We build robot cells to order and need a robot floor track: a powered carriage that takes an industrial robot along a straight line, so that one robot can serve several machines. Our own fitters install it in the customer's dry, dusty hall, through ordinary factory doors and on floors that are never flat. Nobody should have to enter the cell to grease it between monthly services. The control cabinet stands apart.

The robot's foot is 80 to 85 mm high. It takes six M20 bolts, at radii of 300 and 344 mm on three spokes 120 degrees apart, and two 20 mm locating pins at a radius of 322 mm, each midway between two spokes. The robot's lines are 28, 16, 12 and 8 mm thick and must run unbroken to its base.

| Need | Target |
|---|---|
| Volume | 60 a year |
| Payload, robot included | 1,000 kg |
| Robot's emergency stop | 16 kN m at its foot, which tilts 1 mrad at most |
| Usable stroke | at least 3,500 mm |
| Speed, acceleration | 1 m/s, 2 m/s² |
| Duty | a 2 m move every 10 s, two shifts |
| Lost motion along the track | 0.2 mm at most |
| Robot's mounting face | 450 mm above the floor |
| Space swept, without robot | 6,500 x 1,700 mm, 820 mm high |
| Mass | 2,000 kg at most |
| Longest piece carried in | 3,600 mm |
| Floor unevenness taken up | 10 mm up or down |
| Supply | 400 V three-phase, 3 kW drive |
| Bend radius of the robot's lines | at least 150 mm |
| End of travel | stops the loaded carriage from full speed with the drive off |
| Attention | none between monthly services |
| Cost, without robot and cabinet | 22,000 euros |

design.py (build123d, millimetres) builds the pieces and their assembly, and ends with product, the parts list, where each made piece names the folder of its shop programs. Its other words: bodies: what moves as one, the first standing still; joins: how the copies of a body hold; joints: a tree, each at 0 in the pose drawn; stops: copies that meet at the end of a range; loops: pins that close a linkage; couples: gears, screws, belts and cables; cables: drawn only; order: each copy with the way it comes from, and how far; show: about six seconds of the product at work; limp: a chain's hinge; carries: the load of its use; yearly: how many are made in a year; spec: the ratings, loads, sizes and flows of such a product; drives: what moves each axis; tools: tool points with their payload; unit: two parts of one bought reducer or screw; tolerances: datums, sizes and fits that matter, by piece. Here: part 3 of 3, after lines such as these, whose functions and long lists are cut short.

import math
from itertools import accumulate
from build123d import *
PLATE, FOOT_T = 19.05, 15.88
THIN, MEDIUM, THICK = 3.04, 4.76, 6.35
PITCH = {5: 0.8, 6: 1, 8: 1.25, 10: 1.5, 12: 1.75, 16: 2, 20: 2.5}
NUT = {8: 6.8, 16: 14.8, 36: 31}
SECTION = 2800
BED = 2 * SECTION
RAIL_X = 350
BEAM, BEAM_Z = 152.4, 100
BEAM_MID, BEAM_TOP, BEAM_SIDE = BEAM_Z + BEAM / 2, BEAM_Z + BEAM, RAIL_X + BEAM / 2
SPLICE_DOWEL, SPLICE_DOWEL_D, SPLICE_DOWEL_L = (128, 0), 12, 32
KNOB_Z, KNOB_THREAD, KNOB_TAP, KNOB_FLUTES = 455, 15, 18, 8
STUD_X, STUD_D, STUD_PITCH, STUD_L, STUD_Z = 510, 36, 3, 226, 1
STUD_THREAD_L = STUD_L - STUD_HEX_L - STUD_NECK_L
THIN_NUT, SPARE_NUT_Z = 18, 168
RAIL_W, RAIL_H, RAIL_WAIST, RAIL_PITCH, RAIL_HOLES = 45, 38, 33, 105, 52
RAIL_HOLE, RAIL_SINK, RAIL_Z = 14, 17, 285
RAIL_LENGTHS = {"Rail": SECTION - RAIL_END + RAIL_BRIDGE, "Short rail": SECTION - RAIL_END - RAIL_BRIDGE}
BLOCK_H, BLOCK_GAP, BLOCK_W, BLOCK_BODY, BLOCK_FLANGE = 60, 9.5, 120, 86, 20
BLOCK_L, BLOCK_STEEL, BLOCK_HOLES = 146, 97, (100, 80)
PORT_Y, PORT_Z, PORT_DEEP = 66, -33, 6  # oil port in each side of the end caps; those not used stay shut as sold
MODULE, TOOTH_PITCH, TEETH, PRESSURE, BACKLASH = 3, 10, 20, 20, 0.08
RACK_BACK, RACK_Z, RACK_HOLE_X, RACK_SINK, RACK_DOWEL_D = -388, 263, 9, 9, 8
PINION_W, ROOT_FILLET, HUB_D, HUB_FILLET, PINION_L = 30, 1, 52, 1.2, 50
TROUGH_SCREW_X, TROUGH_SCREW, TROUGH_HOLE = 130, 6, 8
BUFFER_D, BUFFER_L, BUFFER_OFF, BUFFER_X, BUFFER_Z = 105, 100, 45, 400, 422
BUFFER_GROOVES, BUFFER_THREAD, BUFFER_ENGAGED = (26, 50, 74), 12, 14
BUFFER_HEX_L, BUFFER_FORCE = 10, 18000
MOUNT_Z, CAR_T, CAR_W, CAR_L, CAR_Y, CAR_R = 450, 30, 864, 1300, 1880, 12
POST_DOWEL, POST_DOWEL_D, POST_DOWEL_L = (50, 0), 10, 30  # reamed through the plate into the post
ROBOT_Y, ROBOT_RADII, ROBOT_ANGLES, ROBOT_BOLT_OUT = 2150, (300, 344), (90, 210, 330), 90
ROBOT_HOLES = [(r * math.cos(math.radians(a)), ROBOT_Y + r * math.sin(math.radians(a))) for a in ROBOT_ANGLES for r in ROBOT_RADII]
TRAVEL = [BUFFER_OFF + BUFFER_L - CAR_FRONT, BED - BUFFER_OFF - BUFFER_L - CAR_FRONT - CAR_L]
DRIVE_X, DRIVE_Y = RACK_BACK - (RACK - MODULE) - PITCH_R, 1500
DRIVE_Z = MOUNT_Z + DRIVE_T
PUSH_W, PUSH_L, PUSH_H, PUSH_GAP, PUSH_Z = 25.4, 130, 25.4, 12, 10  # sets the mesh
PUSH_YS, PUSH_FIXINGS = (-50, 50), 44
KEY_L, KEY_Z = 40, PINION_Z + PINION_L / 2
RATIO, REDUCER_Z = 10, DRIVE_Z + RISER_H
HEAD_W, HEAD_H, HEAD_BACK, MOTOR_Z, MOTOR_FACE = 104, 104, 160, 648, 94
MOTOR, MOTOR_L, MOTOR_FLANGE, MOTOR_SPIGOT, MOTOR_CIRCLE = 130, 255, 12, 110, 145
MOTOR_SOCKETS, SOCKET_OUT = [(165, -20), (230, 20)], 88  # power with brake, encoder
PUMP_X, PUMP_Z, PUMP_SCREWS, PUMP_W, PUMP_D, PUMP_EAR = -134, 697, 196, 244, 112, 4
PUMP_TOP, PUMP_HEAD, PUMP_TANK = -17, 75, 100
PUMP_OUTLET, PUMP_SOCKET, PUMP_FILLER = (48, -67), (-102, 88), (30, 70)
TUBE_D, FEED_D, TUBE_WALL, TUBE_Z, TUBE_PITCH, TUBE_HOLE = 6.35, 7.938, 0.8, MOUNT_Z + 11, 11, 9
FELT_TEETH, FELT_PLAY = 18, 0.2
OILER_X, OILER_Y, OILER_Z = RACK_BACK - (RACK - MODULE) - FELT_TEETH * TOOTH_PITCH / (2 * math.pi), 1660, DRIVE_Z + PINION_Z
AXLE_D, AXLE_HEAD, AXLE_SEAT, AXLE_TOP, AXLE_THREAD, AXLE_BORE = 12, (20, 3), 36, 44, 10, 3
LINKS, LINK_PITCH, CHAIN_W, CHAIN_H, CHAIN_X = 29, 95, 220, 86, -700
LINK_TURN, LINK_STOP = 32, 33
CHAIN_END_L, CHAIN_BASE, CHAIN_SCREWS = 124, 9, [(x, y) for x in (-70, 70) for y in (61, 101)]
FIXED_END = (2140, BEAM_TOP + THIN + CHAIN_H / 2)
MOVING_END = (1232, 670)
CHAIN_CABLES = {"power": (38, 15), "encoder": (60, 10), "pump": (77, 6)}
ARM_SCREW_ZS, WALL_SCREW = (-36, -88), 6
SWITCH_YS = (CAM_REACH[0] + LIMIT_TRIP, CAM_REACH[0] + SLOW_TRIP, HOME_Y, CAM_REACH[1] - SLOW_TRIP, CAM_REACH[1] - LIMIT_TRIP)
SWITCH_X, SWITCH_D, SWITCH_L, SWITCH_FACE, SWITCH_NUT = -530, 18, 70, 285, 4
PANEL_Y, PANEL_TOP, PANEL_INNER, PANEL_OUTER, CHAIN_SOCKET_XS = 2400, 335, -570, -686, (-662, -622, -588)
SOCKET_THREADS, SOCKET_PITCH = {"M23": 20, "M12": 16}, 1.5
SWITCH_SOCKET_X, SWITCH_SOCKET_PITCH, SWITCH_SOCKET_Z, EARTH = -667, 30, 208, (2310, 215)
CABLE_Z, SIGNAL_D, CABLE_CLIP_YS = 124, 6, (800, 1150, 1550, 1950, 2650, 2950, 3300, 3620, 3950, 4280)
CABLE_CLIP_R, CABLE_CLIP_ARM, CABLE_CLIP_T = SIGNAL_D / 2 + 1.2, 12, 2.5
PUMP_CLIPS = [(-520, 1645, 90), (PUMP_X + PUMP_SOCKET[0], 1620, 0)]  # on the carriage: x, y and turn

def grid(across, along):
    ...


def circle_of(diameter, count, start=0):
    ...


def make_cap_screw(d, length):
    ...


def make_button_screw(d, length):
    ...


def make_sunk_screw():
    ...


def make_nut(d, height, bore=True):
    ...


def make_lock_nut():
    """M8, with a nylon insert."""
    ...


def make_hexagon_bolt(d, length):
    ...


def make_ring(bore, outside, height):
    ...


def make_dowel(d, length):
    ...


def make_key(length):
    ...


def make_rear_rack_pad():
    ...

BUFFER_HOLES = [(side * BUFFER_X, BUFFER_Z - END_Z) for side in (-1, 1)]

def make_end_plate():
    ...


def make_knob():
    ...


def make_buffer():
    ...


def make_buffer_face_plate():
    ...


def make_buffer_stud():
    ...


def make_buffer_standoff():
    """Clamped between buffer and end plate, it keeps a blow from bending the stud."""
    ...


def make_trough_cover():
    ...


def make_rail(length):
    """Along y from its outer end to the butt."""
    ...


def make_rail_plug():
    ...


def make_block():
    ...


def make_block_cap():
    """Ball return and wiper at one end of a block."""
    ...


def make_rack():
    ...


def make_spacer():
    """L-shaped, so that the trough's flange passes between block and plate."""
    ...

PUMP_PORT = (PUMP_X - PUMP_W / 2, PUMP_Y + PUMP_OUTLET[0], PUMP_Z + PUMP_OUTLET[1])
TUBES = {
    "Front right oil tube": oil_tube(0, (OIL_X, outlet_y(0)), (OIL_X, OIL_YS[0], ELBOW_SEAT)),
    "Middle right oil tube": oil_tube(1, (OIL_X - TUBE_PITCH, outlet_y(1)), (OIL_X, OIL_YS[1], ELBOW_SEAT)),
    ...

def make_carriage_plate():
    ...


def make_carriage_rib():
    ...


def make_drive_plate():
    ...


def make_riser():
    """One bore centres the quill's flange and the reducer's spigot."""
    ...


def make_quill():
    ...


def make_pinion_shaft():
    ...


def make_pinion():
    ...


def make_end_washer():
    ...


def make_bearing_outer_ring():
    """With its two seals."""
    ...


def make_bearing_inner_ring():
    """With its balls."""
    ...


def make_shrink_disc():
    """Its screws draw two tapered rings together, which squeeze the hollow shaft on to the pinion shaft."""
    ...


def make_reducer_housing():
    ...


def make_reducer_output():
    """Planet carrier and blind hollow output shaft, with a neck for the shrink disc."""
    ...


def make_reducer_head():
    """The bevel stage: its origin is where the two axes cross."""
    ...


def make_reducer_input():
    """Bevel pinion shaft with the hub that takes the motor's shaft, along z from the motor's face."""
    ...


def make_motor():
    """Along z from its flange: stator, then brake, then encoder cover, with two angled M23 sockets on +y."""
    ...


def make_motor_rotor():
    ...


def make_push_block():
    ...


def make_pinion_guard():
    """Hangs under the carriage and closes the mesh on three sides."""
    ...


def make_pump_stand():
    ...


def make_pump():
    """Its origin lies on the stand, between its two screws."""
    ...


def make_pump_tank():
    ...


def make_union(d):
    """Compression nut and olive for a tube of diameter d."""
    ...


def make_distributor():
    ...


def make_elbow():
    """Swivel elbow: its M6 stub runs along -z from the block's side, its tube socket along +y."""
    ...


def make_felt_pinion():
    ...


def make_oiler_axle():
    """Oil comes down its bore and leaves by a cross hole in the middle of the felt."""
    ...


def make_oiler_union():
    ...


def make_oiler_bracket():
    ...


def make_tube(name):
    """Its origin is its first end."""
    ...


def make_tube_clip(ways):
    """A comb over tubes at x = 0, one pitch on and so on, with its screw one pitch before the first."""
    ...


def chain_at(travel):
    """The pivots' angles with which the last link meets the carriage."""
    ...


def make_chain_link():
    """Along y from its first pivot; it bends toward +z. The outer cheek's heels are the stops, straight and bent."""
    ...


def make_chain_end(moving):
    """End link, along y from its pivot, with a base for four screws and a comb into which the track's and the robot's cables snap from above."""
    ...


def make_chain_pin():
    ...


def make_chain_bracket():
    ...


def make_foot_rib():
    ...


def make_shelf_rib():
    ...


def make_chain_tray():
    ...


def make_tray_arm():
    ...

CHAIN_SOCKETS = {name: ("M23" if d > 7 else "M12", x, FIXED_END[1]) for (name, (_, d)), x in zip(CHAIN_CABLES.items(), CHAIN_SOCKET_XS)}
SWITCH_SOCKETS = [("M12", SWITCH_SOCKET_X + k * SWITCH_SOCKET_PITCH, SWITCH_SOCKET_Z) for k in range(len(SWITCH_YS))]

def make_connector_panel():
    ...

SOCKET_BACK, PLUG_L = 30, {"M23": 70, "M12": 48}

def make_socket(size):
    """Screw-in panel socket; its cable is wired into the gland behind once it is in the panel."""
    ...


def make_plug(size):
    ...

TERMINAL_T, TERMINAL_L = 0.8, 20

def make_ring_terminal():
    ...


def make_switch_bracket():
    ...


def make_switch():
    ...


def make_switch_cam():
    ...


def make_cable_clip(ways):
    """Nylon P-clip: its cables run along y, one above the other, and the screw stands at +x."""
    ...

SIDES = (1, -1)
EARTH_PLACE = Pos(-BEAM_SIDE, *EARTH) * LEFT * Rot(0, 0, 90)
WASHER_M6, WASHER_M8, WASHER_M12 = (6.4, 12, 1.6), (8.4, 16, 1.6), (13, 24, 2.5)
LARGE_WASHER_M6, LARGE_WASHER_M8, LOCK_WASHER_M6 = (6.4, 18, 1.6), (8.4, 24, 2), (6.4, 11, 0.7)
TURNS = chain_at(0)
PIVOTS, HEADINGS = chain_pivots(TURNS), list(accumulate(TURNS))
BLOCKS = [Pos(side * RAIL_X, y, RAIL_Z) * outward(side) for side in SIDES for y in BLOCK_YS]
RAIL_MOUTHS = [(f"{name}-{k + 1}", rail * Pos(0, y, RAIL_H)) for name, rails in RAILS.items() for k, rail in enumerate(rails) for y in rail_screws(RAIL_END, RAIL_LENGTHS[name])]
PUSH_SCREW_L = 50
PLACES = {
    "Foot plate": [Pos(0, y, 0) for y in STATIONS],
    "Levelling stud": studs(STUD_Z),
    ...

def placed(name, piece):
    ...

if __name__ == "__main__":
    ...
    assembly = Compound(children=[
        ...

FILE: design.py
        *placed("Rear rack pad", make_rear_rack_pad()),  # Rear rack pad
        *placed("Splice dowel", make_dowel(SPLICE_DOWEL_D, SPLICE_DOWEL_L)),  # Splice dowel
        *placed("Splice bolt", make_hexagon_bolt(16, 60)),  # Splice bolt
        *placed("Splice nut", make_nut(16, NUT[16])),  # Splice nut
        *placed("Rail", make_rail(RAIL_LENGTHS["Rail"])),  # Rail
        *placed("Short rail", make_rail(RAIL_LENGTHS["Short rail"])),  # Short rail
        *placed("Rail screw", make_cap_screw(12, 40)),  # Rail screw
        *placed("Rail plug", make_rail_plug()),  # Rail plug
        *placed("Rack", make_rack()),  # Rack
        *placed("Rack screw", make_cap_screw(8, 30)),  # Rack screw
        *placed("Rack dowel", make_dowel(RACK_DOWEL_D, 32)),  # Rack dowel
        *placed("Trough cover", make_trough_cover()),  # Trough cover
        *placed("Cover washer", make_ring(*LARGE_WASHER_M6)),  # Cover washer
        *placed("Cover screw", make_button_screw(TROUGH_SCREW, 12)),  # Cover screw
        *placed("End plate", make_end_plate()),  # End plate
        *placed("End plate screw", make_cap_screw(16, 40)),  # End plate screw
        *placed("Corner knob", make_knob()),  # Corner knob
        *placed("Buffer", make_buffer()),  # Buffer
        *placed("Buffer stud", make_buffer_stud()),  # Buffer stud
        *placed("Buffer face plate", make_buffer_face_plate()),  # Buffer face plate
        *placed("Buffer standoff", make_buffer_standoff()),  # Buffer standoff
        *placed("Guide block", make_block()),  # Guide block
        *placed("Block end cap", make_block_cap()),  # Block end cap
        *placed("Oil elbow", make_elbow()),  # Oil elbow
        *placed("Spacer", make_spacer()),  # Spacer
        *placed("Spacer screw", make_cap_screw(12, 50)),  # Spacer screw
        *placed("Carriage plate", make_carriage_plate()),  # Carriage plate
        *placed("Carriage screw", make_cap_screw(12, 110)),  # Carriage screw
        *placed("Post screw", make_cap_screw(12, 40)),  # Post screw
        *placed("Post dowel", make_dowel(POST_DOWEL_D, POST_DOWEL_L)),  # Post dowel
        *placed("Carriage rib", make_carriage_rib()),  # Carriage rib
        *placed("Robot bolt", make_cap_screw(20, 110)),  # Robot bolt
        *placed("Switch cam", make_switch_cam()),  # Switch cam
        *placed("Cam screw, thread lock", make_cap_screw(8, 25)),  # Cam screw, thread lock
        *placed("Drive plate", make_drive_plate()),  # Drive plate
        *placed("Drive washer", make_ring(*WASHER_M12)),  # Drive washer
        *placed("Drive screw, thread lock", make_cap_screw(12, 40)),  # Drive screw, thread lock
        *placed("Push block", make_push_block()),  # Push block
        *placed("Push block screw", make_cap_screw(8, 40)),  # Push block screw
        *placed("Push screw", make_hexagon_bolt(8, PUSH_SCREW_L)),  # Push screw
        *placed("Push screw nut", make_nut(8, NUT[8])),  # Push screw nut
        *placed("Pinion guard", make_pinion_guard()),  # Pinion guard
        *placed("Guard screw, thread lock", make_cap_screw(8, 25)),  # Guard screw, thread lock
        *placed("Quill", make_quill()),  # Quill
        *placed("Quill screw, thread lock", make_cap_screw(8, 30)),  # Quill screw, thread lock
        *placed("Bearing outer ring", make_bearing_outer_ring()),  # Bearing outer ring
        *placed("Riser", make_riser()),  # Riser
        *placed("Reducer housing", make_reducer_housing()),  # Reducer housing
        *placed("Reducer head", make_reducer_head()),  # Reducer head
        *placed("Reducer screw", make_cap_screw(10, 90)),  # Reducer screw
        *placed("Servo motor", make_motor()),  # Servo motor
        *placed("Motor washer", make_ring(*WASHER_M8)),  # Motor washer
        *placed("Motor screw, thread lock", make_cap_screw(8, 25)),  # Motor screw, thread lock
        *placed("Motor plug", make_plug("M23")),  # Motor plug
        *placed("Servo rotor", make_motor_rotor()),  # Servo rotor
        *placed("Reducer input", make_reducer_input()),  # Reducer input
        *placed("Reducer output", make_reducer_output()),  # Reducer output
        *placed("Shrink disc", make_shrink_disc()),  # Shrink disc
        *placed("Pinion shaft", make_pinion_shaft()),  # Pinion shaft
        *placed("Bearing inner ring", make_bearing_inner_ring()),  # Bearing inner ring
        *placed("Pinion key", make_key(KEY_L)),  # Pinion key
        *placed("Pinion", make_pinion()),  # Pinion
        *placed("End washer", make_end_washer()),  # End washer
        *placed("Pinion screw, thread lock", make_sunk_screw()),  # Pinion screw, thread lock
        *placed("Pump stand", make_pump_stand()),  # Pump stand
        *placed("Stand screw, thread lock", make_cap_screw(8, 25)),  # Stand screw, thread lock
        *placed("Oil pump", make_pump()),  # Oil pump
        *placed("Oil tank", make_pump_tank()),  # Oil tank
        *placed("Pump union", make_union(FEED_D)),  # Pump union
        *placed("Pump screw", make_button_screw(8, 25)),  # Pump screw
        *placed("Pump nut", make_lock_nut()),  # Pump nut
        *placed("Pump plug", make_plug("M12")),  # Pump plug
        *placed("Oil distributor", make_distributor()),  # Oil distributor
        *placed("Inlet union", make_union(FEED_D)),  # Inlet union
        *placed("Outlet union", make_union(TUBE_D)),  # Outlet union
        *placed("Distributor screw", make_cap_screw(5, 30)),  # Distributor screw
        *placed("Front right oil tube", make_tube("Front right oil tube")),  # Front right oil tube
        *placed("Middle right oil tube", make_tube("Middle right oil tube")),  # Middle right oil tube
        *placed("Rear right oil tube", make_tube("Rear right oil tube")),  # Rear right oil tube
        *placed("Rear left oil tube", make_tube("Rear left oil tube")),  # Rear left oil tube
        *placed("Middle left oil tube", make_tube("Middle left oil tube")),  # Middle left oil tube
        *placed("Rack oil tube", make_tube("Rack oil tube")),  # Rack oil tube
        *placed("Front left oil tube", make_tube("Front left oil tube")),  # Front left oil tube
        *placed("Feed tube", make_tube("Feed tube")),  # Feed tube
        *placed("Oiler bracket", make_oiler_bracket()),  # Oiler bracket
        *placed("Oiler screw, thread lock", make_cap_screw(8, 25)),  # Oiler screw, thread lock
        *placed("Oiler axle, thread lock", make_oiler_axle()),  # Oiler axle, thread lock
        *placed("Felt pinion", make_felt_pinion()),  # Felt pinion
        *placed("Oiler union", make_oiler_union()),  # Oiler union
        *placed("Wide tube clip", make_tube_clip(4)),  # Wide tube clip
        *placed("Tube clip", make_tube_clip(1)),  # Tube clip
        *placed("Tube clip screw, thread lock", make_cap_screw(5, 25)),  # Tube clip screw, thread lock
        *placed("Pump cable clip", make_cable_clip(1)),  # Pump cable clip
        *placed("Pump cable screw, thread lock", make_cap_screw(5, 10)),  # Pump cable screw, thread lock
        *placed("Chain bracket", make_chain_bracket()),  # Chain bracket
        *placed("Foot rib", make_foot_rib()),  # Foot rib
        *placed("Shelf rib", make_shelf_rib()),  # Shelf rib
        *placed("Bracket screw, thread lock", make_cap_screw(12, 25)),  # Bracket screw, thread lock
        *placed("Chain tray", make_chain_tray()),  # Chain tray
        *placed("Tray arm", make_tray_arm()),  # Tray arm
        *placed("Arm washer", make_ring(*WASHER_M6)),  # Arm washer
        *placed("Arm screw", make_cap_screw(WALL_SCREW, 16)),  # Arm screw
        *placed("Chain fixed end", make_chain_end(moving=False)),  # Chain fixed end
        *placed("Chain moving end", make_chain_end(moving=True)),  # Chain moving end
        *placed("Chain link", make_chain_link()),  # Chain link
        *placed("Chain pin", make_chain_pin()),  # Chain pin
        *placed("Fixed end washer", make_ring(*LARGE_WASHER_M8)),  # Fixed end washer
        *placed("Fixed end screw", make_cap_screw(8, 25)),  # Fixed end screw
        *placed("Fixed end nut", make_lock_nut()),  # Fixed end nut
        *placed("Moving end washer", make_ring(*LARGE_WASHER_M8)),  # Moving end washer
        *placed("Moving end screw", make_cap_screw(8, 30)),  # Moving end screw
        *placed("Moving end nut", make_lock_nut()),  # Moving end nut
        *placed("Connector panel", make_connector_panel()),  # Connector panel
        *placed("M23 socket", make_socket("M23")),  # M23 socket
        *placed("M12 socket", make_socket("M12")),  # M12 socket
        *placed("Earth lug", make_ring_terminal()),  # Earth lug
        *placed("Earth lock washer", make_ring(*LOCK_WASHER_M6)),  # Earth lock washer
        *placed("Earth screw", make_cap_screw(WALL_SCREW, 8)),  # Earth screw
        *placed("Switch bracket", make_switch_bracket()),  # Switch bracket
        *placed("Switch bracket washer", make_ring(*WASHER_M6)),  # Switch bracket washer
        *placed("Switch bracket screw", make_cap_screw(WALL_SCREW, 16)),  # Switch bracket screw
        *placed("Proximity switch", make_switch()),  # Proximity switch
        *placed("Switch nut", make_nut(SWITCH_D, SWITCH_NUT)),  # Switch nut
        *placed("Cable clip", make_cable_clip(2)),  # Cable clip
        *placed("Cable clip screw", make_cap_screw(5, 10)),  # Cable clip screw
    ])


# ---------------------------------------------------------------- the product

def copies(*names):
    return [f"{name}-{k + 1}" for name in names for k in range(len(PLACES[name]))]


def section_copies(rear, name):
    """Those copies that belong to the front or the rear section of the bed."""
    half = len(PLACES[name]) // 2
    return copies(name)[half:] if rear else copies(name)[:half]


def put(names, way=(0, 0, 1), travel=400):
    return {"put": names if isinstance(names, list) else copies(names), "from": list(way), "travel": travel}


def put_by(names, *path):
    return {"put": names if isinstance(names, list) else copies(names), "path": [list(move) for move in path]}


WHITE, STEEL, STRONG_STEEL = "#ebe7de paint", "mild steel S235", "structural steel S355"
X, Y, Z, NX, NY, NZ = (1, 0, 0), (0, 1, 0), (0, 0, 1), (-1, 0, 0), (0, -1, 0), (0, 0, -1)


def made(name, material=STEEL, finish=WHITE, **more):
    return {name: {"folder": name.lower().replace(" ", "_"), "material": material, "finish": finish, **more}}


def bought(name, what, material, finish, grams, **more):
    return {name: {"bought": what, "material": material, "finish": finish, "grams": grams, **more}}


def standard(size, *names, finish="blackened steel"):
    return {name: {"bought": size, "finish": finish} for name in names}


def thread(male, d, pitch, start, end):
    return {"male": male, "d": d, "pitch": pitch, "from": list(start), "to": list(end)}

def nut_thread(d, pitch, height):
    return [thread(False, d, pitch, (0, 0, 0), (0, 0, height))]


GUIDE = "profile rail and carriage 45, flanged, 5530 long in two matched lengths, 77.6 kN"
REDUCER = "right-angle planetary reducer, frame 160, 10:1, 5 arcmin, hollow shaft 32 with shrink disc, 320 N m"
SERVO = "AC servo motor 3 kW 400 V, 3000 rpm, 9.55 N m, with absolute encoder, thermal protector and 24 V brake 16 N m"
BEARING = "sealed deep groove ball bearing 6208-2RS, 40 x 80 x 18, 32.5 kN"
BUFFER = "cellular polyurethane buffer 105 x 100 with cast-in face plate, on an M12 stud, 500 J"
PUMP = "electric oil pump 24 V 20 W, 15 bar, 2 l tank with level switch"
DIVIDER = "oil distributor, 7 metering outlets with compression unions"
OILER = "felt lubricating pinion, module 3, 18 teeth, left-hand, on a hollow axle M10"
CHAIN = "energy chain 66 x 180, pitch 95, bend radius 175, with end links"

PIECES = {
    **made("Foot plate", threads=[thread(False, STUD_D, STUD_PITCH, (side * STUD_X, 0, 0), (side * STUD_X, 0, FOOT_T)) for side in SIDES]),
    **made("Levelling stud", "steel C45", "blackened steel", threads=[thread(True, STUD_D, STUD_PITCH, (0, 0, 0), (0, 0, STUD_THREAD_L))]),
    **{name: entry for piece in ("Beam", "Front drive beam", "Rear drive beam", "Beam cap", "Splice flange", "Cross tube", "Rail pad", "Front rack pad", "Rear rack pad",
                                 "Trough cover", "Spacer", "Carriage plate", "Carriage rib", "Drive plate", "Riser", "Pinion guard", "Pump stand", "Chain bracket", "Foot rib", "Shelf rib",
                                 "Chain tray", "Tray arm", "Connector panel", "Switch bracket") for name, entry in made(piece).items()},
    **made("Lug", STRONG_STEEL),
    **made("End plate", STRONG_STEEL, threads=[thread(False, BUFFER_THREAD, PITCH[BUFFER_THREAD], (x, y, 0), (x, y, PLATE)) for x, y in BUFFER_HOLES]),
    **made("Push block", threads=[thread(False, 8, PITCH[8], (-PUSH_W / 2, y, PUSH_Z), (PUSH_W / 2, y, PUSH_Z)) for y in PUSH_YS]),
    **made("Switch cam", finish="zinc steel"),
    **made("Buffer standoff", finish="zinc steel"),
    **made("Quill", "steel C45", "blackened steel"),
    **made("Pinion shaft", "alloy steel 42CrMo4", "ground steel"),
    **made("Oiler bracket"),
    **made("End washer", "steel C45", "blackened steel"),
    **{name: entry for tube in TUBES for name, entry in made(tube, "copper", "copper").items()},

    **bought("Foot nut", "hexagon nut ISO 8673 M36x3", "steel", "blackened steel", 390, threads=nut_thread(STUD_D, STUD_PITCH, NUT[STUD_D])),
    **{name: entry for nut in ("Carrying nut", "Clamping nut", "Jam nut")
       for name, entry in bought(nut, "thin hexagon nut ISO 8675 M36x3", "steel", "blackened steel", 220, threads=nut_thread(STUD_D, STUD_PITCH, THIN_NUT)).items()},
    **bought("Rail", GUIDE, "bearing steel", "ground steel", 33100),
    **bought("Short rail", GUIDE, "bearing steel", "ground steel", 24400),
    **bought("Guide block", GUIDE, "bearing steel", "blackened steel", 2600,
             threads=[thread(False, 12, PITCH[12], (x, y, BLOCK_H), (x, y, BLOCK_H - BLOCK_FLANGE)) for x, y in grid(*BLOCK_HOLES)]),
    **bought("Block end cap", GUIDE, "acetal (POM)", "#b5241c plastic", 90,
             threads=[thread(False, 6, 1, (side * BLOCK_BODY / 2, PORT_Y, BLOCK_H + PORT_Z), (side * (BLOCK_BODY / 2 - PORT_DEEP), PORT_Y, BLOCK_H + PORT_Z)) for side in SIDES]),
    **bought("Rail plug", "rail hole plug for M12", "acetal (POM)", "black plastic", 2),
    **bought("Rack", "helical rack, module 3, right-hand 19.53 degrees, 29 x 29 x 1000, induction-hardened and ground", "steel C45", "ground steel", 5700),
    **bought("Pinion", "helical pinion, module 3, 20 teeth, left-hand 19.53 degrees, bore 32 H6 with keyway, case-hardened and ground to grade 6",
             "case-hardening steel 16MnCr5", "ground steel", 750),
    **bought("Buffer", BUFFER, "polyurethane rubber", "#d4161c plastic", 520),
    **bought("Buffer stud", BUFFER, "steel", "zinc steel", 535, threads=[thread(True, BUFFER_THREAD, PITCH[BUFFER_THREAD], (0, 0, -BUFFER_HEX_L), (0, 0, -BUFFER_OFF - BUFFER_ENGAGED))]),
    **bought("Buffer face plate", BUFFER, "steel", "zinc steel", 330),
    **bought("Corner knob", "mushroom knob 64 with M10 stud", "bakelite", "black plastic", 280, threads=[thread(True, 10, 1.5, (0, 0, 0), (0, 0, -KNOB_THREAD))]),
    **bought("Bearing outer ring", BEARING, "bearing steel 100Cr6", "ground steel", 190),
    **bought("Bearing inner ring", BEARING, "bearing steel 100Cr6", "ground steel", 180),
    **bought("Pinion key", "parallel key DIN6885 A 10 x 8 x 40, steel C45", "steel C45", "bright steel", 24),
    **bought("Reducer housing", REDUCER, "cast iron", "#7a222a paint", 11000),
    **bought("Reducer head", REDUCER, "aluminium", "#cdbdb8 paint", 5500,
             threads=[thread(False, 8, PITCH[8], (MOTOR_FACE, y, z), (MOTOR_FACE - MOTOR_FLANGE, y, z)) for y, z in circle_of(MOTOR_CIRCLE, 4, 45)]),
    **bought("Reducer input", REDUCER, "steel", "bright steel", 1200),
    **bought("Reducer output", REDUCER, "steel", "bright steel", 4300),
    **bought("Shrink disc", REDUCER, "steel", "blackened steel", 600),
    **bought("Servo motor", SERVO, "aluminium", "dark grey paint", 11000, threads=[thread(True, 23, 1, (x, SOCKET_OUT, z - 27), (x, SOCKET_OUT, z - 15)) for z, x in MOTOR_SOCKETS]),
    **bought("Servo rotor", SERVO, "steel", "bright steel", 4000),
    **bought("Motor plug", "keyed cable plug M23, 630 V 28 A for power and brake, 17 pins for the encoder", "zinc", "nickel", 110, threads=[thread(False, 23, 1, (0, 0, -9), (0, 0, 0))]),
    **bought("Oil pump", PUMP, "aluminium", "#1c2a5a paint", 2600, threads=[thread(True, 12, 1, (*PUMP_SOCKET, PUMP_TOP - PUMP_HEAD), (*PUMP_SOCKET, PUMP_TOP - PUMP_HEAD - 10))]),
    **bought("Oil tank", PUMP, "PC", "#e6cf6a plastic", 300),
    **bought("Pump union", PUMP, "brass", "brass", 14),
    **bought("Pump plug", "keyed cable plug M12, 4 pins, 250 V 4 A", "PA6", "black plastic", 20, threads=[thread(False, 12, 1, (0, 0, -9), (0, 0, 0))]),
    **bought("Oil distributor", DIVIDER, "aluminium", "aluminium", 420),
    **bought("Inlet union", DIVIDER, "brass", "brass", 14),
    **bought("Outlet union", DIVIDER, "brass", "brass", 11),
    **bought("Oil elbow", "swivel compression elbow M6 for 6.35 tube", "brass", "brass", 18, threads=[thread(True, 6, 1, (0, 0, 0), (0, 0, 1 - PORT_DEEP))]),
    **bought("Felt pinion", OILER, "felt", "grey felt", 30),
    **bought("Oiler axle, thread lock", OILER, "steel", "zinc steel", 45,
             threads=[thread(True, AXLE_THREAD, PITCH[AXLE_THREAD], (0, 0, AXLE_SEAT), (0, 0, AXLE_TOP)), thread(False, 6, 1, (0, 0, AXLE_TOP), (0, 0, AXLE_TOP - PORT_DEEP))]),
    **bought("Oiler union", "straight compression union M6 for 6.35 tube", "brass", "brass", 12, threads=[thread(True, 6, 1, (0, 0, 0), (0, 0, 1 - PORT_DEEP))]),
    **bought("Wide tube clip", "tube clip for four 6.35 tubes", "PA6", "white plastic", 8),
    **bought("Tube clip", "tube clip for one 6.35 tube", "PA6", "white plastic", 3),
    **bought("Chain link", CHAIN, "PA6-GF30", "black plastic", 520),
    **bought("Chain fixed end", CHAIN, "PA6-GF30", "black plastic", 700),
    **bought("Chain moving end", CHAIN, "PA6-GF30", "black plastic", 700),
    **bought("Chain pin", CHAIN, "acetal (POM)", "#f0b428 plastic", 10),
    **bought("M23 socket", "keyed panel socket M23, 630 V 28 A for power and brake, 17 pins for the encoder, IP67", "zinc", "nickel", 90,
             threads=[thread(True, SOCKET_THREADS["M23"], SOCKET_PITCH, (0, 0, 0), (0, 0, -8))]),
    **bought("M12 socket", "keyed panel socket M12, 4 pins, 250 V 4 A, IP67", "brass", "nickel", 30,
             threads=[thread(True, SOCKET_THREADS["M12"], SOCKET_PITCH, (0, 0, 0), (0, 0, -8))]),
    **bought("Proximity switch", "inductive proximity switch M18, 24 V, PNP, normally closed, range 8", "brass", "nickel", 70, threads=[thread(True, SWITCH_D, 1, (0, 0, 0), (0, 0, 8 - SWITCH_L))]),
    **bought("Switch nut", "thin nut M18x1", "brass", "nickel", 7, threads=nut_thread(SWITCH_D, 1, SWITCH_NUT)),
    **bought("Earth lug", "bare ring terminal for M6 and 2.5 mm2", "copper", "tin", 1.5),
    **bought("Earth lock washer", "serrated lock washer DIN 6798 A 6.4", "spring steel", "zinc steel", 0.4),
    **bought("Cable clip", "P-clip for two 6 mm cables, nylon, M5", "PA6", "black plastic", 1.4),
    **bought("Pump cable clip", "P-clip 6 mm, nylon, M5", "PA6", "black plastic", 1),
    **bought("Cover washer", "large washer ISO7093 M6, 18 x 1.6", "steel", "zinc steel", 2.8),
    **{name: entry for washer in ("Fixed end washer", "Moving end washer")
       for name, entry in bought(washer, "large washer ISO7093 M8, 24 x 2", "steel", "zinc steel", 6.2).items()},

    **standard("ISO4762 M5x10", "Cable clip screw", "Pump cable screw, thread lock"),
    **standard("ISO4762 M5x25", "Tube clip screw, thread lock", finish="zinc steel"),
    **standard("ISO4762 M5x30", "Distributor screw", finish="zinc steel"),
    **standard("ISO4762 M6x8", "Earth screw", finish="zinc steel"),
    **standard("ISO4762 M6x16", "Arm screw", "Switch bracket screw"),
    **standard("ISO4762 M8x25", "Cam screw, thread lock", "Stand screw, thread lock", "Guard screw, thread lock", "Oiler screw, thread lock",
               "Motor screw, thread lock", "Fixed end screw"),
    **standard("ISO4762 M8x30", "Rack screw", "Quill screw, thread lock", "Moving end screw"),
    **standard("ISO4762 M8x40", "Push block screw"),
    **standard("ISO4017 M8x50", "Push screw"),
    **standard("ISO4762 M10x90", "Reducer screw"),
    **standard("ISO4762 M12x25", "Bracket screw, thread lock"),
    **standard("ISO4762 M12x40", "Rail screw", "Post screw", "Drive screw, thread lock"),
    **standard("ISO4762 M12x50", "Spacer screw"),
    **standard("ISO4762 M12x110", "Carriage screw"),
    **standard("ISO4762 M16x40", "End plate screw"),
    **standard("ISO4762 M20x110", "Robot bolt"),
    **standard("ISO7380 M6x12", "Cover screw", finish="zinc steel"),
    **standard("ISO7380 M8x25", "Pump screw", finish="zinc steel"),
    **standard("ISO10642 M10x25", "Pinion screw, thread lock"),
    **standard("ISO4017 M16x60", "Splice bolt", finish=WHITE),
    **standard("ISO4032 M16", "Splice nut", finish=WHITE),
    **standard("ISO4032 M8", "Push screw nut"),
    **standard("ISO7040 M8", "Fixed end nut", "Moving end nut", "Pump nut", finish="zinc steel"),
    **standard("ISO7089 M12", "Drive washer"),
    **standard("ISO7089 M8", "Motor washer"),
    **standard("ISO7089 M6", "Arm washer", "Switch bracket washer"),
    **standard("ISO2338 12x32", "Splice dowel", finish="bright steel"),
    **standard("ISO2338 10x30", "Post dowel", finish="bright steel"),
    **standard("ISO2338 8x32", "Rack dowel", finish="bright steel"),
}

LINK_BODIES = [f"link {k + 1}" for k in range(LINKS)]
BODIES = {
    "bed": copies("Foot plate"),
    "carriage": copies("Carriage plate", "Guide block", "Block end cap", "Oil elbow", "Spacer", "Spacer screw", "Carriage screw", "Robot bolt", "Switch cam", "Cam screw, thread lock",
                       "Post screw", "Post dowel", "Carriage rib", "Oiler bracket", "Oiler screw, thread lock", "Oiler axle, thread lock", "Oiler union",
                       "Drive plate", "Drive washer", "Drive screw, thread lock", "Push block", "Push block screw", "Push screw", "Push screw nut", "Pinion guard",
                       "Guard screw, thread lock", "Quill", "Quill screw, thread lock", "Bearing outer ring", "Riser", "Reducer housing", "Reducer head", "Reducer screw",
                       "Servo motor", "Motor washer", "Motor screw, thread lock", "Motor plug", "Pump cable clip", "Pump cable screw, thread lock",
                       "Pump stand", "Stand screw, thread lock", "Oil pump", "Oil tank", "Pump union", "Pump screw", "Pump nut", "Pump plug",
                       "Oil distributor", "Inlet union", "Outlet union", "Distributor screw", *TUBES, "Wide tube clip", "Tube clip", "Tube clip screw, thread lock",
                       "Chain bracket", "Foot rib", "Shelf rib", "Bracket screw, thread lock", "Chain moving end",
                       "Moving end washer", "Moving end screw", "Moving end nut") + copies("Chain pin")[-2:],
    "pinion": copies("Pinion shaft", "Bearing inner ring", "Pinion key", "Pinion", "End washer", "Pinion screw, thread lock", "Reducer output", "Shrink disc"),
    "oiler": copies("Felt pinion"),
    "rotor": copies("Servo rotor", "Reducer input"),
    **{body: [f"Chain link-{k + 1}", *copies("Chain pin")[2 * k:2 * k + 2]] for k, body in enumerate(LINK_BODIES)},
}

BEAMS = {False: ["Beam-1", "Front drive beam-1"], True: ["Beam-2", "Rear drive beam-1"]}  # right and left, by section
PADS = {False: ["Rail pad-1", "Front rack pad-1"], True: ["Rail pad-2", "Rear rack pad-1"]}


def section_welds(rear):
    """MAG fillet welds; the pads are stitched along both sides."""
    beams = BEAMS[rear]
    pairs = [(copy, beams[k % 2]) for name in ("Beam cap", "Splice flange", "Lug") for k, copy in enumerate(section_copies(rear, name))]
    pairs += [(tube, beam) for tube in section_copies(rear, "Cross tube") for beam in beams] + list(zip(PADS[rear], beams))
    return [[a, b, "weld"] for a, b in pairs]


def section_steps(rear):
    right, left = BEAMS[rear]
    return [put([right]), put(section_copies(rear, "Cross tube"), NX, 100), put([left], NX, 100),
            put(section_copies(rear, "Beam cap"), Y if rear else NY, 100), put(section_copies(rear, "Splice flange"), NY if rear else Y, 100),
            put(section_copies(rear, "Lug"), NZ, 100), put(PADS[rear], Z, 100)]


BRANCHES = [name for name in TUBES if name != "Feed tube"]
ELBOW_OF = dict(zip(("Front right oil tube", "Middle right oil tube", "Rear right oil tube", "Front left oil tube", "Middle left oil tube", "Rear left oil tube"), copies("Oil elbow")))
JOINS = [
    *section_welds(False), *section_welds(True),
    *[[rib, "Chain bracket-1", "weld"] for rib in copies("Foot rib", "Shelf rib")],
    *[[rib, "Carriage plate-1", "weld"] for rib in copies("Carriage rib")],
    *[[arm, "Chain tray-1", "weld"] for arm in copies("Tray arm")],
    # Dowels and plugs are drawn at their nominal size, without the oversize that they are sold with
    *[[pin, flange, "press"] for pin, flange in zip(copies("Splice dowel"), copies("Splice flange"))],
    *[[pin, rack, "press"] for pin, rack in zip(copies("Rack dowel"), copies("Rack"))],
    *[[pin, spacer, "press"] for pin, spacer in zip(copies("Post dowel"), copies("Spacer"))],
    *[[plug, rail, "press"] for plug, (rail, _) in zip(copies("Rail plug"), RAIL_MOUTHS)],
    *[[part, "Pinion shaft-1", "press"] for part in copies("Bearing inner ring", "Pinion")],
    ["Reducer output-1", "Pinion shaft-1", "clamp"],
    *[[f"{tube}-1", union, "crimp"] for tube, union in zip(BRANCHES, copies("Outlet union"))],
    *[[f"{tube}-1", elbow, "crimp"] for tube, elbow in ELBOW_OF.items()],
    ["Rack oil tube-1", "Oiler union-1", "crimp"],
    *[["Feed tube-1", union, "crimp"] for union in copies("Inlet union", "Pump union")],
]


def both_ends(name):
    """Two steps, the near end's copies from the front and the far end's from behind."""
    half = len(PLACES[name]) // 2
    return [put(copies(name)[:half], NY, 100), put(copies(name)[half:], Y, 100)]


def end_group(k):
    way, pair = (Y, NY)[k], slice(2 * k, 2 * k + 2)
    buffers = [put(list(unit), way, 100) for unit in zip(*(copies(name)[pair] for name in ("Buffer", "Buffer stud", "Buffer face plate")))]
    steps = [put([f"End plate-{k + 1}"]), put(copies("Buffer standoff")[pair], way, 100), *buffers] + [put("Corner knob", X, 50)] * k
    return [{"group": f"end {k + 1}", "steps": steps}, put([f"@end {k + 1}"], (NY, Y)[k], 200)]


def chain_steps():
    """Each link slides over the cheeks of the one before and is pinned from both sides."""
    steps = [put("Chain fixed end")]
    for k, (link, heading) in enumerate(zip(copies("Chain link", "Chain moving end"), map(math.radians, [*HEADINGS, 180]))):
        right, left = copies("Chain pin")[2 * k:2 * k + 2]
        steps += [put([link], (0, -math.cos(heading), math.sin(heading)), 100), put([right], X, 25), put([left], NX, 25)]
    return steps


ORDER = [
    put("Foot plate"), put("Levelling stud"), put("Foot nut"), put("Carrying nut"),
    {"group": "front section", "steps": section_steps(False)}, put(["@front section"]),
    {"group": "rear section", "steps": section_steps(True)}, put(["@rear section"]),
    put("Splice dowel", NY, 60), put("Splice bolt", NY, 80), put("Splice nut", Y, 40), put("Clamping nut"), put("Jam nut"),
    put("Rail"), put("Short rail"), put("Rail screw"), put("Rail plug"),
    # Each rack is gauged to the one before and screwed down; only then is its dowel hole carried on into the pad and reamed
    *[put_by([rack], (-40, 0, 0), (0, 0, 200)) for rack in copies("Rack")], put("Rack screw"), put("Rack dowel"),
    *[put([f"Guide block-{k + 1}", *copies("Block end cap")[2 * k:2 * k + 2]], NY, 2600) for k in reversed(range(len(BLOCKS)))],
    put(copies("Oil elbow")[:3], X, 40), put(copies("Oil elbow")[3:], NX, 40), put("Spacer"), put("Spacer screw"),
    # The drive side's two end posts are reamed with the plate on the bench, and their dowels locate it; the other four are reamed once the carriage runs free
    put(copies("Post dowel")[3::2]),
    put("Trough cover"), put("Cover washer"), put("Cover screw"),
    *end_group(0), *end_group(1), *both_ends("End plate screw"),
    put("Switch bracket", NX, 100), put("Switch bracket washer", NX, 50), put("Switch bracket screw", NX, 50),
    put(copies("Switch nut")[:len(SWITCH_YS)], Z, 60), put("Proximity switch", Z, 100), put(copies("Switch nut")[len(SWITCH_YS):], NZ, 40),
    put("Cable clip", NX, 30), put("Cable clip screw", NX, 30),
    {"group": "plate", "steps": [put("Carriage plate"), *[put([rib], NZ, 100) for rib in copies("Carriage rib")]]}, put(["@plate"]), put("Carriage screw"), put("Post screw"),
    put(copies("Post dowel")[:3] + copies("Post dowel")[4:5]),
    {"group": "oiler", "steps": [put("Oiler bracket"), put(copies("Oiler axle, thread lock", "Felt pinion"), NZ, 30), put("Oiler union", Z, 30)]},
    put(["@oiler"], NX, 300), put("Oiler screw, thread lock", NZ, 30),
    put(copies(*BRANCHES)), put("Wide tube clip"), put("Tube clip"), put("Tube clip screw, thread lock"), put("Pump cable clip"), put("Pump cable screw, thread lock"),
    put_by(copies("Oil distributor", "Inlet union", "Outlet union"), (-15, 0, 0), (0, 0, 100)), put("Distributor screw"),
    put("Pump stand"), put("Stand screw, thread lock"), put_by("Feed tube", (0, -12, 0), (0, 0, 400)),
    put_by(copies("Oil pump", "Oil tank", "Pump union"), (15, 0, 0), (0, 0, 400)), put("Pump screw", NY, 40), put("Pump nut", Y, 40), put("Pump plug", NZ, 30),
    # The shrink disc is drawn up on the bare shaft; the bearing goes on at 80 C and, once it is cold, the pinion at 170 C; both then pass down through the quill
    {"group": "gear", "steps": [
        put(copies("Reducer housing", "Reducer head", "Reducer input", "Reducer output", "Shrink disc")), put("Pinion shaft", NZ, 100),
        put(copies("Bearing outer ring", "Bearing inner ring"), NZ, 100), put("Pinion key", X, 30), put("Pinion", NZ, 60), put("End washer", NZ, 30), put("Pinion screw, thread lock", NZ, 40)]},
    {"group": "drive", "steps": [
        put("Drive plate"), put("Quill", Z, 200), put("Quill screw, thread lock", Z, 50), put("Riser", Z, 50), put(["@gear"], Z, 300), put("Reducer screw", Z, 250),
        put(copies("Servo motor", "Servo rotor"), X, 100), put("Motor washer", X, 300), put("Motor screw, thread lock", X, 300)]},
    put("Push block"), put("Push block screw"), put_by(["@drive"], (-7, 0, 0), (0, 0, 400)), put("Drive washer", Z, 30), put("Drive screw, thread lock", Z, 60),
    put("Push screw nut", NX, 40), put("Push screw", NX, 80), put("Motor plug", NX, 20),
    put_by("Pinion guard", (0, 0, -1), (-150, 0, 0)), put("Guard screw, thread lock", NZ, 30),
    put_by("Switch cam", (0, 0, -1), (-200, 0, 0)), put("Cam screw, thread lock", NZ, 50),
    {"group": "bracket", "steps": [put("Chain bracket"), put("Foot rib", (1, 0, 1), 100), put("Shelf rib", (-1, 0, -1), 100)]}, put(["@bracket"]), put("Bracket screw, thread lock"),
    {"group": "tray", "steps": [put("Chain tray"), put("Tray arm", NZ, 100)]}, put(["@tray"], NX, 500), put("Connector panel", NX, 500), put("Arm washer", NX, 50), put("Arm screw", NX, 50),
    put(copies("M23 socket", "M12 socket"), Y, 50), put("Earth lug", NX, 30), put("Earth lock washer", NX, 30), put("Earth screw", NX, 30),
    {"group": "chain", "steps": chain_steps()}, put_by(["@chain"], (0, 0, 40), (-400, 0, 0)),
    put("Fixed end washer", Z, 100), put("Fixed end screw", Z, 100), put("Fixed end nut", NZ, 40),
    put("Moving end washer", Z, 100), put("Moving end screw", Z, 100), put("Moving end nut", NZ, 40),
    put("Robot bolt"),  # left loose until the robot is fitted
]


def through_chain(name):
    """From its socket in the connector panel through every link to the carriage."""
    x, (_, socket_x, z) = CHAIN_X + CHAIN_CABLES[name][0], CHAIN_SOCKETS[name]
    points = [["bed", [socket_x, PANEL_Y + THICK - SOCKET_BACK, z], NY], ["bed", [x, FIXED_END[0] + CHAIN_END_L, z], NY]]
    for body, (y0, z0), (y1, z1) in zip(LINK_BODIES, PIVOTS, PIVOTS[1:]):
        points.append([body, [x, (y0 + y1) / 2, (z0 + z1) / 2], [0, (y1 - y0) / LINK_PITCH, (z1 - z0) / LINK_PITCH]])
    return points + [["carriage", [x, MOVING_END[0] + y, MOVING_END[1]], Y] for y in (CHAIN_END_L / 2, CHAIN_END_L + 20)]


def cable(name, finish, *points):
    return {"d": CHAIN_CABLES[name][1], "finish": finish, "through": through_chain(name) + [["carriage", list(point), way] for point, way in points]}


def plug_end(name, k, size):
    return tuple((PLACES[name][k] * Pos(0, 0, PLUG_L[size])).position)


def in_clip(k):
    return (*PUMP_CLIPS[k][:2], MOUNT_Z + CABLE_CLIP_R)


def switch_cable(k, socket, *points):
    _, x, z = SWITCH_SOCKETS[socket]
    route = [((SWITCH_X, SWITCH_YS[k], SWITCH_FACE - SWITCH_L), NZ), *points, ((x, PANEL_Y - 65, z - 35), Z), ((x, PANEL_Y + THICK - SOCKET_BACK, z), Y)]
    return {"d": SIGNAL_D, "finish": "black rubber", "through": [["bed", list(point), way] for point, way in route]}


def along_beam(ys, way, layer):
    return [((-BEAM_SIDE - CABLE_CLIP_R - layer * SIGNAL_D, y, CABLE_Z), way) for y in ys]


def from_front(layer):
    """Along the front beam, and out toward the panel."""
    return [*along_beam((*CABLE_CLIP_YS[:4], 2190), Y, layer), ((-510, 2275 - 20 * layer, CABLE_Z), NX)]


def from_rear(layer):
    """Along the rear beam, under the splice, and out toward the panel."""
    return [*along_beam(CABLE_CLIP_YS[:4:-1], NY, layer), ((-440 - 10 * layer, SECTION, BEAM_Z - 10), NY), *along_beam((CABLE_CLIP_YS[4], PANEL_Y), NY, layer),
            ((-500, 2315 + 20 * layer, CABLE_Z), NX)]


# The cabinet with amplifier, PLC and safety relay stands apart; every cable ends at the connector panel.
# 400 V three-phase, 7 A rated and 20 A peak, from the servo amplifier behind a 16 A breaker: motor, by the power cable (4 x 2.5 mm2 with earth) and M23 plugs for 28 A.
# 24 V 1 A from the amplifier's brake output: spring brake, by the power cable's screened pair (2 x 1 mm2).
# 5 V 0.2 A from the amplifier's feedback input: absolute encoder and winding thermistor, by the encoder cable.
# 24 V 1 A from a PLC output: oil pump, with its level switch back to a PLC input, by the pump cable (4 x 0.5 mm2).
# 24 V 0.1 A from the PLC: the home switch, and a limit and a slow-down switch at each end, each by a cable of its own to an input.
# Earth: the power cable's core goes to the motor's frame, which bonds the carriage, and a lead from its socket goes to a screw of its own on the bed.
# The robot's motor and signal cables, air hose and earth come with the robot: they run unbroken from its controller past the panel, through both combs and the saddle clamps to its base.
# The track stands inside the cell's fence, whose stop buttons and gates open the amplifier's two safe torque-off inputs and the brake output.
CABLES = [
    cable("power", "black rubber", ((CHAIN_X + CHAIN_CABLES["power"][0], DRIVE_Y, MOVING_END[1]), Y), ((-574, DRIVE_Y + SOCKET_OUT, MOTOR_Z + 20), X), (plug_end("Motor plug", 0, "M23"), X)),
    cable("encoder", "#45484c rubber", ((-640, DRIVE_Y + 15, MOTOR_Z - 8), Y), ((-565, DRIVE_Y + SOCKET_OUT, MOTOR_Z - 20), X), (plug_end("Motor plug", 1, "M23"), X)),
    cable("pump", "black rubber", ((-626, DRIVE_Y, 610), (0, 1, -0.8)), ((-610, 1615, 510), (0.5, 0.7, -1)), (in_clip(0), X), ((-330, 1680, 485), X),
          (in_clip(1), NY), ((PUMP_X + PUMP_SOCKET[0], DRIVE_Y, 490), NY), (plug_end("Pump plug", 0, "M12"), Z)),
    switch_cable(0, 2, *along_beam([SWITCH_YS[1] - 50], Y, 0), *from_front(0), ((-570, 2285, CABLE_Z), (-1, 0.4, 0))),
    switch_cable(1, 1, *from_front(1), ((-595, 2270, CABLE_Z), (-1, 0.5, 0))),
    switch_cable(2, 0, ((-610, 2230, 140), (-1, 0.9, -0.2))),
    switch_cable(3, 4, *from_rear(1)),
    switch_cable(4, 3, *along_beam([SWITCH_YS[3] + 50], NY, 0), *from_rear(0)),
    {"d": 3.4, "finish": "#9ab42c rubber", "through": [["bed", [CHAIN_SOCKET_XS[0], PANEL_Y + THICK - SOCKET_BACK, FIXED_END[1] - 8], NY], ["bed", [-625, PANEL_Y - 55, 262], X],
                                                      ["bed", [-480, EARTH[0] + 60, 235], X], ["bed", list((EARTH_PLACE * Pos(TERMINAL_L, 0, 2)).position), NY]]},
]


def show_step(travel, seconds):
    turns = {f"pivot {k + 1}": round(now - drawn, 4) for k, (now, drawn) in enumerate(zip(chain_at(travel), TURNS))}
    return {"move": {"travel": travel, **turns}, "seconds": round(seconds, 3), "steady": True}


def run(start, end, step=50, speed=1000, acceleration=2000):
    """A move from rest to rest, in steps short enough for the chain to roll link by link."""
    way = 1 if end > start else -1
    stops = range(start + way * step, end + way, way * step)
    return [show_step(s, step / min(speed, math.sqrt(2 * acceleration * min(abs(s - start) - step / 2, abs(end - s) + step / 2)))) for s in stops]


product = {
    "name": "Robot floor track (seventh axis)",
    "yearly": 60,
    "pieces": PIECES,
    "bodies": BODIES,
    "joins": JOINS,
    "joints": [
        # From buffer to buffer; the controller stops 50 before each
        {"name": "travel", "type": "slide", "on": "bed", "moves": "carriage", "at": [-RAIL_X, CAR_Y, RAIL_Z + RAIL_H], "axis": Y, "range": TRAVEL},
        {"name": "pinion", "type": "hinge", "on": "carriage", "moves": "pinion", "at": [DRIVE_X, DRIVE_Y, DRIVE_Z], "axis": Z},
        {"name": "oiler", "type": "hinge", "on": "carriage", "moves": "oiler", "at": [OILER_X, OILER_Y, OILER_Z], "axis": Z},
        {"name": "rotor", "type": "hinge", "on": "carriage", "moves": "rotor", "at": [DRIVE_X + MOTOR_FACE, DRIVE_Y, MOTOR_Z], "axis": X},
        *[{"name": f"pivot {k + 1}", "type": "hinge", "on": (["bed"] + LINK_BODIES)[k], "moves": body, "at": [CHAIN_X, *PIVOTS[k]], "axis": NX,
           "range": [-TURNS[k], LINK_TURN + 0.5 - TURNS[k]], "limp": True} for k, body in enumerate(LINK_BODIES)],
    ],
    "loops": [{"between": [LINK_BODIES[-1], "carriage"], "at": [CHAIN_X, *MOVING_END], "axis": X}],
    "stops": [{"joint": "travel", "at": TRAVEL[0], "between": ["Carriage plate-1", "Buffer-1"]}, {"joint": "travel", "at": TRAVEL[1], "between": ["Carriage plate-1", "Buffer-3"]}],
    "couples": [
        {"follows": "pinion", "drive": "travel", "ratio": -360 / (TEETH * TOOTH_PITCH), "between": ["Pinion-1", "Rack-2"]},
        {"follows": "oiler", "drive": "travel", "ratio": -360 / (FELT_TEETH * TOOTH_PITCH), "between": ["Felt pinion-1", "Rack-2"]},
        {"follows": "rotor", "drive": "pinion", "ratio": RATIO, "between": ["Reducer input-1", "Reducer output-1"], "unit": True},
    ],
    # 9.55 N m rated and 25 N m at the amplifier's limit, through 10:1 at 90%, on the pinion's pitch radius
    "drives": [{"joint": "travel", "by": ["Servo motor-1", "Servo rotor-1"], "rated": 2700, "peak": 7000, "speed": 1000, "brake": True}],
    "tools": [{"on": "Carriage plate-1", "at": [0, ROBOT_Y, MOUNT_Z], "payload_kg": 1000}],
    "carries": [{"on": ["Carriage plate-1"], "newtons": 9810}],
    "cables": CABLES,
    "order": ORDER,
    "tolerances": {"together": [["Splice flange", "Splice flange"], ["Carriage plate", "Spacer"]]},
    "show": run(0, 2250) + run(2250, -500),
    "spec": {"grams": 1_700_000, "size": [None, BED + 2 * PLATE, None], "volts": 400, "watts": 3000,
             # A crash into the buffers, the drive's peak torque, and the robot's rear foot in an emergency stop of 16 kN m
             "loads": [{"on": "End plate-1", "newtons": BUFFER_FORCE, "way": NY, "at": [BUFFER_X, 0, BUFFER_Z]}, {"joint": "pinion", "newton_metres": 225},
                       {"on": "Carriage plate-1", "newtons": 36000, "way": NZ, "at": [*ROBOT_HOLES[0], MOUNT_Z]}],
             "flows": [{"of": "oil", "bar": 15, "in": [PUMP_PORT[0] + 10, *PUMP_PORT[1:]], "out": [OILER_X, OILER_Y, OILER_Z + PINION_W / 2 + 3], "bore": 2}]},
}
